**Kick-off: padlock hasp and staple for sheds and gates**

Owners of sheds, garden gates and tool chests want to lock them with a padlock they already have. Cheap fittings leave their screws in view, so a thief needs only a screwdriver. We want a safety hasp and staple: one half for the door, one for the frame, for 200,000 sets a year.

What it must do:

- **Fit.** Door and frame are wood, with their faces flush. Buyers use 5 mm countersunk wood screws with 90 degree heads 10 mm across, and a padlock with an 8 mm shackle. They mark out with a pencil, and doors drop with age.
- **Cover.** Every fixing screw is covered while the padlock is on.
- **Room.** When shut, the set takes no more than 135 mm across the door and frame and 55 mm up the door. It stands no more than 30 mm off the face, padlock aside.
- **Strength.** 400 N leaves no lasting bend, whether someone hauls the padlock straight out, slides the locked door sideways or pulls it outwards.
- **Opening.** The hasp folds back by at least 160 degrees, clear of the doorway.
- **Weather.** Three years outdoors in a town without red rust on the faces in view.
- **Mass.** 200 g at most without screws, because many sets go by post.
- **Cost.** Aim for 1.25 dollars a set at the factory gate.

The maker produces builders' hardware in volume. Dedicated tooling pays at this quantity. Assembly is the last stop in the shop, and nothing goes back for finishing once it has been put together.

This is basic security. It should defeat a screwdriver and a hard tug, and nobody expects it to stop a crowbar.

---

**What the thief and the door do to it**

I size for 500 N where I can, to leave a margin over the 400 N asked. There are three cases:

1. The padlock is hauled straight out. This loads only the staple.
2. The locked door is slid sideways. This pulls along the strap and through the hinge.
3. The door is pulled outwards. This bends the strap.

On an upright door the strap also sags by its hinge play, and it must still find the loop.

**Covering seven screws within 135 mm**

| Choice | Alternative | Why it loses |
|---|---|---|
| Hinge plate folded under the strap | Plate on the far side of the pin | Its three screws show, and the set grows from 121 to 157 mm |
| Loop floating in a raised plate, held by a strip behind | Loop riveted rigidly to the raised plate | The strap can sag 2.0 mm, which would leave only 1.0 mm of the 3.0 mm to spare at each end of the slot |
| Raised staple plate | Flat plate | The 2.4 mm rivet heads would hold it off the frame |
| 1.9 mm strap with a pressed rib | Flat 2.6 mm strap | Carries the outward pull, but takes the set past 200 g |

From the pin, the hinge plate reaches 41 mm and the staple plate runs from 56 to 116 mm. The door's edge falls in the 15 mm between them. The strap is 50 mm wide and 115 mm long from the pin. Its tip passes the far screw seats by 2.5 mm, and its full width starts 8.6 mm from the pin, just before the first seats at 9.5 mm.

A 10 mm, 90 degree countersink in 1.9 mm sheet needs a hole over 6.2 mm, or the cone runs right through. The holes are 7.2 mm, which leaves a 0.5 mm land.

**A hinge that lets the strap lie flat both ways**

The knuckles are curled from the sheet round a 6.8 mm bore, so they are 10.6 mm across and the pin sits 5.3 mm off the door. The staple's roof is 6.9 mm off the frame. A straight strap would run 1.8 mm above that roof, so its neck is cranked by 16 degrees. Folded back by half a turn, the strap lies 1.8 mm clear of the door.

The strap's knuckle is 22.5 mm long and the two outer ones total 26.9 mm, so the strap's curl is the harder loaded. For a sideways pull, bending in the strap's curl is 500 N × 4.35 mm / 13.5 mm³ = 161 MPa. The 6.5 mm pin sees 250 N × 12.65 mm / 27 mm³ = 117 MPa.

**Finding the loop on a sagging door**

The slot is 36 × 11 mm, round a loop 30 mm wide in 6 mm wire. Sag at the slot adds up as follows:

- end play: 0.3 mm
- strap tilting on the pin: 0.3 / 22.5 × 86 = 1.15 mm
- pin tilting in the outer knuckles: 0.3 / 50 × 86 = 0.52 mm

That makes 2.0 mm. The legs pass through 8.5 mm holes, so the loop hangs 1.25 mm low as well. This leaves 3.0 − (2.0 − 1.25) = 2.25 mm. A longer slot would eat into the 7 mm webs beside it.

On the closing arc, the loop's crown reaches 90.6 mm from the pin and the slot's far flank is at 91.5 mm, a gap of 0.9 mm with the loop centred.

**Holding the loop from behind**

The loop stands 18 mm above the roof. Over the shut strap its eye is 10.1 mm high and 18 mm wide, enough for the 8 mm shackle.

Its legs are riveted to a 15 mm wide strip in the channel behind the roof. The strip's edges bear where the roof's bends begin, close to the walls. The channel is 5 mm deep and strip plus heads take 4.3 mm, so the plate seats flat.

Taking the bow as a beam resting on its legs, stress is at most 250 N × 12 mm / 21.2 mm³ = 141 MPa, before some increase for curvature. The staple plate, as a beam between its screw rows, sees 250 N × 14 mm / 16.2 mm³ = 216 MPa across the leg holes.

The legs have no machined shoulders, which serves the cost aim. A split anvil sets the strip's height during riveting. One hole in the strip is round at 6.2 mm. The other is a 6.2 × 7.2 mm slot, which takes up 0.5 mm either way in the pitch of the bent legs.

**One sheet steel, one wire steel, no machining**

| Piece | Material | Process | What it asks of the shape |
|---|---|---|---|
| Strap | S355 strip, 1.9 mm | Progressive die: pierce, notch, press the rib, crank, curl | One thickness, rounded punch corners |
| Hinge plate | S355, 1.9 mm | Progressive die, both knuckles curled in one stroke | Bores formed in line, seats clear of the curl |
| Staple plate | S355, 1.9 mm | Progressive die, held by its roof while formed | 3 mm inside bends, holes clear of them |
| Backing strip | S355, 1.9 mm | Pierced and cropped from narrow coil | Plain rectangle |
| Hinge pin | C10C wire | Headed and pointed in one blow, tail peened at assembly | Soft steel, spare length for the tail |
| Loop | C10C wire | Cut, pointed, bent, riveted at assembly | Straight legs, 9 mm inside radius |

I choose S355 in a cold-forming grade because the strap's strength follows its yield. A soft sheet of 200 MPa would bend under 278 N in the outward pull, against 493 N here.

All pieces are zinc plated before assembly, since nothing can go back. The coat is thick enough to leave about 5 micrometres on the spread rivet ends. No parts are bought in. The seven screws and the padlock are the buyer's.

**Putting it together**

1. Nest the strap's knuckle between those of the hinge plate, with the countersinks facing the strap.
2. Push the pin through and peen its tail without pinching the joint.
3. Pass the loop's legs through the staple plate from the front.
4. Close the anvil round the loop, lay the strip over the tails and upset both in one stroke.
5. Try the swing and the fit over the loop, then pack the two halves loose.

**Check against the brief**

| Target | Verdict |
|---|---|
| 5 mm screws, 8 mm shackle | Met: 10 mm seats; eye 10.1 mm high, 9.6 mm with the loop pushed back |
| Pencil marking, dropped doors | To be tested on dropped doors: at full sag 2.25 mm is left for marking error and door drop together, less if the loop is bent wide; along the strap, a staple set too far from the pin has only 0.9 mm with the loop centred, so the slot must be wider than 11 mm if the loop jams in trials |
| Screws covered | Met seen from the front: 7 of 7; a gap at the side remains (see below) |
| 135 × 55 × 30 mm | Met: 121 × 52 × 25 mm |
| 400 N on the padlock | To be tested: the sums stay below yield, but the riveted joint needs a pull test |
| 400 N sideways | To be tested: hinge sums are below yield at 500 N; the loop's joint needs a test |
| 400 N outwards | To be tested: the sums stay below yield, but the hinge plate comes close, so the whole set needs a pull test |
| Folds back 160 degrees | Met: 180 degrees |
| Three years without rust | To be tested; the peened pin tail is the weakest spot in view: three years in a town can take 6.3 micrometres of zinc (ISO 9223 class C3, up to 2.1 a year) and it keeps about 5, so its coat must be thicker |
| 200 g | Met at nominal thickness: about 193 g; strip 0.08 mm too thick uses up the 7 g left, so the order must hold it closer |
| 1.25 dollars | Not costed; served by one sheet thickness, plain loop legs and no machining; steel, plating, press work and assembly still have to be priced |

Dropped doors set the strap's width. At 47 mm, with the same webs, the slot would be 33 mm long and leave only 0.75 mm for marking error and door drop together. At 50 mm it is 36 mm long and leaves 2.25 mm, so a pencil mark 1 mm out still allows 1.25 mm of drop. Beyond that the staple plate has to be moved. Trials on dropped doors must show whether that is enough.

Pulled outwards, the strap lands on the hinge plate's free edge and bends over the last 45 mm. A flat strap would yield there at 355 MPa × 30.1 mm³ / 45 mm = 237 N. Reaching 400 N that way takes about 2.47 mm sheet, which adds 25 g to the strap and brings the set past 200 g. Instead, a broad rib is pressed into the strap over that edge, 28 mm wide, 54 mm long and 2 mm deep. It gives 355 MPa × 62.5 mm³ / 45 mm = 493 N. The rib faces the door, so it costs no fold-back, and it clears the hinge plate by 3 mm when shut.

At 400 N the flat sheet at the rib's end sees 400 N × 18 mm / 30.1 mm³ = 239 MPa. The pin is then pulled off the door by 400 × 45 / 41 = 439 N. That puts 439 N × 8.6 mm / 13.5 mm³ = 280 MPa on the strap's neck, and 439 N × 14.5 mm / 19.3 mm³ = 330 MPa on the hinge plate at its first two screws. This is close to yield, and strip about 0.07 mm thin would reach it, so the order must limit that too, and before release the whole set, screwed to wood, must pass a pull test at 400 N.

Other weak spots:

- A bar under the tip bends the strap at the slot from about 100 N. A screwdriver can pry that hard, so the webs beside the slot must be made stronger.
- With an 8 mm shackle the strap can lift about 2 mm at the loop. That opens a gap of nearly 8 mm over the far screws. This stays open: if an offset screwdriver can turn them there, the strap or staple plate must be reshaped to close the gap.
- A 4 mm screw's 8 mm head bears on a ledge of only 0.4 mm, so the print on the pack must call for 5 mm countersunk screws.

design.py (build123d, millimetres) builds the pieces and their assembly, and ends with product, the parts list, where each made piece names the folder of its shop programs. Its other words: bodies: what moves as one, the first standing still; joins: how the copies of a body hold; joints: a tree, each at 0 in the pose drawn; holds_by: the pair that keeps a setting, or hand, or load; stops: copies that meet at the end of a range; order: each copy with the way it comes from, and how far; show: about six seconds of the product at work; stands: false if it is held, hung or bolted down; mounted: what a wall, door or bench holds; set: formed after fitting; slack: loose by nature, but captive; carries: the load of its use; yearly: how many are made in a year; spec: the ratings, loads, sizes and flows of such a product.

FILE: design.py
from math import cos, radians, sin, tan

from build123d import *


# Pressings
STRIP = "structural steel S355"
T = 1.9
BEND_R = 3
CORNER_R = 1

# Screw seats for 5 mm countersunk wood screws with 90 degree heads 10 across; thinner screws don't suit them
HOLE_D, SINK_ANGLE = 7.2, 90
SINK_D = 10

# Staple plate
BASE_L, BASE_W = 60, 44
RISE, ROOF_W, WALL_ANGLE = 5, 18, 50
ROOF = RISE + T
TOP = ROOF_W / 2 - T / 2 * tan(radians(WALL_ANGLE / 2))  # where the middle lines of roof and wall meet
FOOT = TOP + RISE / tan(radians(WALL_ANGLE))  # and those of wall and flange
SCREW_PITCH = (28, 43)
LEG_HOLE = 8.5

# Loop, riveted to the backing strip; the two float in the staple plate
WIRE_D, LEG_PITCH = 6, 24
LOOP_H = 18  # above the roof, for a padlock shackle of 8 mm
LOOP_R = LEG_PITCH / 2
BACK_W = 15
BACK_Z = RISE - T - 0.2  # the strip lies just clear of the roof
LEG_L = ROOF - BACK_Z + LOOP_H - WIRE_D / 2 - LOOP_R
LEG_LEAD = 0.5  # the points that find the strip's holes, before riveting
RIVET_HOLE = WIRE_D + 0.2  # the plain leg swells tight in it, while the riveting anvil sets the strip's place
RIVET_SLOT = RIVET_HOLE + 1  # the second hole is this long, to take up 0.5 either way in the bent legs' pitch
RIVET_D, RIVET_H, RIVET_R = 9, 2.4, 1.2  # heads behind the strip

# Hinge pin
PIN_D = 6.5
HEAD_D, HEAD_H, HEAD_R = 8, 0.8, 0.3
TAIL_H, TAIL_R = 1.2, 0.6  # peened to the head's diameter
PIN_LEAD = 0.8  # the point that lines up the knuckles, before peening

# Both leaves
WIDTH = 50
NOTCH, NOTCH_R = 4.5, 3.4  # hollow corners at the free end
BORE = PIN_D + 0.3
KNUCKLE_R = BORE / 2 + T
CURL = 300  # degrees
TONGUE = 22.5  # width of the strap's knuckle

# Hinge plate
LEAF_L = 41
GAP = TONGUE + 0.6  # between its knuckles
GAP_DEPTH = 6
LEAF_HOLES = [(15.5, -14.5), (-15.5, -14.5), (0, -31.5)]

# Strap: its neck is cranked so that it lies flat on the roof when shut
STRAP_L = 115  # from the pin; the tip reaches past the far screw seats
SLOT_AT, SLOT_L, SLOT_W = 86, 36, 11  # the staple is centred under the slot
CRANK = 16  # degrees
PIN_Z = ROOF + T - KNUCKLE_R  # the pin's axis, from the strap's outer face
NECK = ((KNUCKLE_R + BEND_R) * cos(radians(CRANK)) - BEND_R - PIN_Z) / sin(radians(CRANK))
CRANK_AT = (KNUCKLE_R + BEND_R) * sin(radians(CRANK)) + NECK * cos(radians(CRANK))
SHOULDER = 8.6  # from the pin to the strap's full width
# Rib pressed towards the door, centred over the hinge plate's free edge; its walls slope by 45 degrees and the punch rounds its edges
RIB_L, RIB_W, RIB_H, RIB_R = 54, 28, 2, 6

MID = TAIL_H + WIDTH / 2
OPEN = 14  # degrees from shut
SWING = 290  # until the leaves meet back to back; once fitted, the door stops it at half a turn
# Square to the locked door the sums hold at 400 N, with the hinge plate nearest to yield; a pull test must confirm it
PULL = 500  # newtons on the padlock, or along the locked strap

# Corners (x, y, radius) of one side of each flat leaf
STRAP_SIDE = [(WIDTH / 2, -SHOULDER, CORNER_R), (TONGUE / 2, -SHOULDER, CORNER_R)]
GAP_SIDE = [(GAP / 2, 0, 0), (GAP / 2, -GAP_DEPTH, CORNER_R)]


def notch(length):
    """The hollow corner at the free end of a leaf."""
    x, y = WIDTH / 2 - NOTCH, NOTCH - length
    return [(x, -length, CORNER_R), (x, y, NOTCH_R), (WIDTH / 2, y, CORNER_R)]


def mirrored(side):
    return side + [(-x, y, r) for x, y, r in reversed(side)]


def leaf_outline(side):
    corners = mirrored(side)
    with BuildSketch() as outline:
        with BuildLine():
            FilletPolyline([c[:2] for c in corners], radius=[c[2] for c in corners], close=True)
        make_face()
    return outline.sketch


def make_strap():
    with BuildPart() as strap:
        with BuildSketch():
            add(leaf_outline(notch(STRAP_L) + STRAP_SIDE + [(TONGUE / 2, -CRANK_AT, 0)]))
            with Locations((0, -SLOT_AT)):
                SlotOverall(SLOT_L, SLOT_W, mode=Mode.SUBTRACT)
        extrude(amount=T)
        # The rib's raised side, then the hollow behind it, set in so that the sheet keeps its thickness
        for base, inset, mode in [(T, 0, Mode.ADD), (0, T * tan(radians(45 / 2)), Mode.SUBTRACT)]:
            for rise in (0, RIB_H):
                inward = inset + rise
                with BuildSketch(Plane.XY.offset(base + rise)):
                    with Locations((0, -LEAF_L)):
                        RectangleRounded(RIB_W - 2 * inward, RIB_L - 2 * inward, RIB_R - inward)
            loft(ruled=True, mode=mode)
        with BuildSketch(Plane.YZ):
            with BuildLine():
                crank = JernArc((-CRANK_AT, T / 2), (1, 0), BEND_R + T / 2, -CRANK)
                neck = PolarLine(crank @ 1, NECK, -CRANK)
                JernArc(neck @ 1, neck % 1, KNUCKLE_R - T / 2, CURL)
            trace(line_width=T)
        extrude(amount=TONGUE / 2, both=True)
    return strap.part


def make_hinge_plate():
    with BuildPart() as plate:
        with BuildSketch():
            add(leaf_outline(notch(LEAF_L) + [(WIDTH / 2, 0, 0)] + GAP_SIDE))
        extrude(amount=T)
        with BuildSketch(Plane.YZ.offset(GAP / 2), Plane.YZ.offset(-WIDTH / 2)):
            with BuildLine():
                JernArc((0, T / 2), (1, 0), KNUCKLE_R - T / 2, CURL)
            trace(line_width=T)
        extrude(amount=(WIDTH - GAP) / 2)
        with Locations(*[(x, y, T) for x, y in LEAF_HOLES]):
            CounterSinkHole(HOLE_D / 2, SINK_D / 2, T, SINK_ANGLE)
    return plate.part


def make_hinge_pin(tail=0):
    """With a tail of that length it is the pin before peening."""
    with BuildPart() as pin:
        with Locations((0, 0, (WIDTH + HEAD_H) / 2)):
            Cylinder(HEAD_D / 2, HEAD_H)
        fillet(pin.edges().sort_by(Axis.Z)[-1], HEAD_R)
        with BuildSketch(Plane.XY.offset(WIDTH / 2)):
            Circle(PIN_D / 2)
        extrude(amount=-WIDTH - tail)
        if tail:
            chamfer(pin.edges().sort_by(Axis.Z)[0], PIN_LEAD)
        else:
            with Locations((0, 0, -(WIDTH + TAIL_H) / 2)):
                Cylinder(HEAD_D / 2, TAIL_H)
            fillet(pin.edges().sort_by(Axis.Z)[0], TAIL_R)
    return pin.part


def make_staple_plate():
    half = [(TOP, RISE + T / 2), (FOOT, T / 2), (BASE_L / 2, T / 2)]
    with BuildPart() as plate:
        with BuildSketch(Plane.YZ):
            with BuildLine():
                FilletPolyline([(-y, z) for y, z in reversed(half)] + half, radius=BEND_R + T / 2)
            trace(line_width=T)
        extrude(amount=BASE_W / 2, both=True)
        fillet(plate.edges().filter_by(Axis.Z), CORNER_R)
        with Locations((0, 0, T)), GridLocations(*SCREW_PITCH, 2, 2):
            CounterSinkHole(HOLE_D / 2, SINK_D / 2, T, SINK_ANGLE)
        with GridLocations(LEG_PITCH, 0, 2, 1):
            Hole(LEG_HOLE / 2)
    return plate.part


def make_backing_strip():
    with BuildPart() as strip:
        with BuildSketch():
            Rectangle(BASE_W, BACK_W)
            with Locations((-LOOP_R, 0)):
                Circle(RIVET_HOLE / 2, mode=Mode.SUBTRACT)
            with Locations((LOOP_R, 0)):
                SlotOverall(RIVET_SLOT, RIVET_HOLE, mode=Mode.SUBTRACT)
        extrude(amount=T)
    return strip.part


def make_loop(tail=0):
    """With tails of that length it is the loop before riveting."""
    with BuildPart() as loop:
        with BuildSketch(Plane.XY.offset(LEG_L)):
            with Locations((LOOP_R, 0)):
                Circle(WIRE_D / 2)
        revolve(axis=Axis((0, 0, LEG_L), (0, -1, 0)), revolution_arc=180)
        extrude(loop.faces().filter_by(Axis.Z), amount=LEG_L - T)
        with BuildSketch(Plane.XY.offset(T)):
            with GridLocations(LEG_PITCH, 0, 2, 1):
                Circle((WIRE_D if tail else RIVET_HOLE) / 2)
        extrude(amount=-T - tail)
        if tail:
            chamfer(loop.edges().group_by(Axis.Z)[0], LEG_LEAD)
        else:
            with Locations((0, 0, -RIVET_H / 2)), GridLocations(LEG_PITCH, 0, 2, 1):
                Cylinder(RIVET_D / 2, RIVET_H)
            fillet(loop.edges().group_by(Axis.Z)[0], RIVET_R)
    return loop.part


if __name__ == "__main__":
    door = Location(Plane((0, 0, MID), x_dir=(0, 0, -1), z_dir=(0, -1, 0)))
    post = door * Location((0, -SLOT_AT, 0))
    hinge = Location((0, -KNUCKLE_R, MID), (0, 0, OPEN))
    folded = Location(Plane((0, -PIN_Z, 0), x_dir=(0, 0, 1), z_dir=(0, 1, 0)))
    assembly = Compound(children=[
        door * make_hinge_plate(),  # Hinge plate-1
        hinge * folded * make_strap(),  # Strap-1
        hinge * make_hinge_pin(),  # Hinge pin-1
        post * make_staple_plate(),  # Staple plate-1
        post * Location((0, 0, BACK_Z)) * make_backing_strip(),  # Backing strip-1
        post * Location((0, 0, BACK_Z)) * make_loop(),  # Loop-1
    ])

product = {
    "name": "Safety hasp and staple",
    "yearly": 200000,
    # The pieces are plated before riveting, thickly enough that the spread ends keep 5 micrometres of zinc
    "pieces": {
        "Strap": {"folder": "strap", "material": STRIP, "finish": "zinc steel"},
        "Hinge plate": {"folder": "hinge_plate", "material": STRIP, "finish": "zinc steel"},
        "Hinge pin": {"folder": "hinge_pin", "material": "cold-heading steel C10C", "finish": "zinc steel", "set": True},
        "Staple plate": {"folder": "staple_plate", "material": STRIP, "finish": "zinc steel"},
        "Backing strip": {"folder": "backing_strip", "material": STRIP, "finish": "zinc steel"},
        "Loop": {"folder": "loop", "material": "cold-heading steel C10C", "finish": "zinc steel", "set": True},
    },
    "bodies": {
        "frame": ["Hinge plate-1", "Hinge pin-1", "Staple plate-1"],
        "strap": ["Strap-1"],
        "loop": ["Loop-1", "Backing strip-1"],
    },
    "joins": [["Hinge pin-1", "Hinge plate-1", "stake"], ["Loop-1", "Backing strip-1", "stake"]],
    "joints": [
        {"name": "swing", "type": "hinge", "on": "frame", "moves": "strap", "at": [0, -KNUCKLE_R, MID],
         "axis": [0, 0, 1], "range": [-OPEN, SWING - OPEN], "holds_by": "hand"},
        {"name": "rock", "type": "hinge", "on": "frame", "moves": "loop", "at": [-SLOT_AT, -RISE, MID],
         "axis": [0, 0, 1], "slack": True},
    ],
    "stops": [
        {"joint": "swing", "at": -OPEN, "between": ["Strap-1", "Staple plate-1"]},
        {"joint": "swing", "at": SWING - OPEN, "between": ["Strap-1", "Hinge plate-1"]},
    ],
    "order": [
        {"put": ["Hinge plate-1"]},
        {"put": ["Strap-1"], "from": [0, -1, 0], "travel": 30},
        {"put": ["Hinge pin-1"], "from": [0, 0, 1], "travel": 55},
        {"group": "staple", "steps": [
            {"put": ["Staple plate-1"]},
            {"put": ["Loop-1"], "from": [0, -1, 0], "travel": 20},
            {"put": ["Backing strip-1"], "from": [0, 1, 0], "travel": 15}]},
        # Hasp and staple are packed loose; the fitter screws each on from the front with the strap open
        {"put": ["@staple"], "from": [0, 0, 1], "travel": 55},
    ],
    "show": [
        {"move": {"swing": -OPEN}, "seconds": 1},
        {"move": {"swing": 170 - OPEN}, "seconds": 2.5},
        {"move": {"swing": -OPEN}, "seconds": 2.5},
    ],
    "carries": [{"on": ["Loop-1"], "newtons": PULL, "way": [0, -1, 0]}],
    "spec": {
        "size": [None, None, WIDTH + HEAD_H + TAIL_H],
        "grams": 193,
        "loads": [
            {"on": "Loop-1", "newtons": PULL, "way": [0, -1, 0]},
            {"on": "Loop-1", "newtons": PULL, "way": [1, 0, 0], "at": [-SLOT_AT, -ROOF - T / 2, MID + LOOP_R]},
            {"on": "Strap-1", "newtons": PULL, "way": [-cos(radians(OPEN)), -sin(radians(OPEN)), 0]},
        ],
    },
    "stands": False,
    "mounted": ["Hinge plate-1", "Staple plate-1"],  # by the fitter's seven wood screws
}
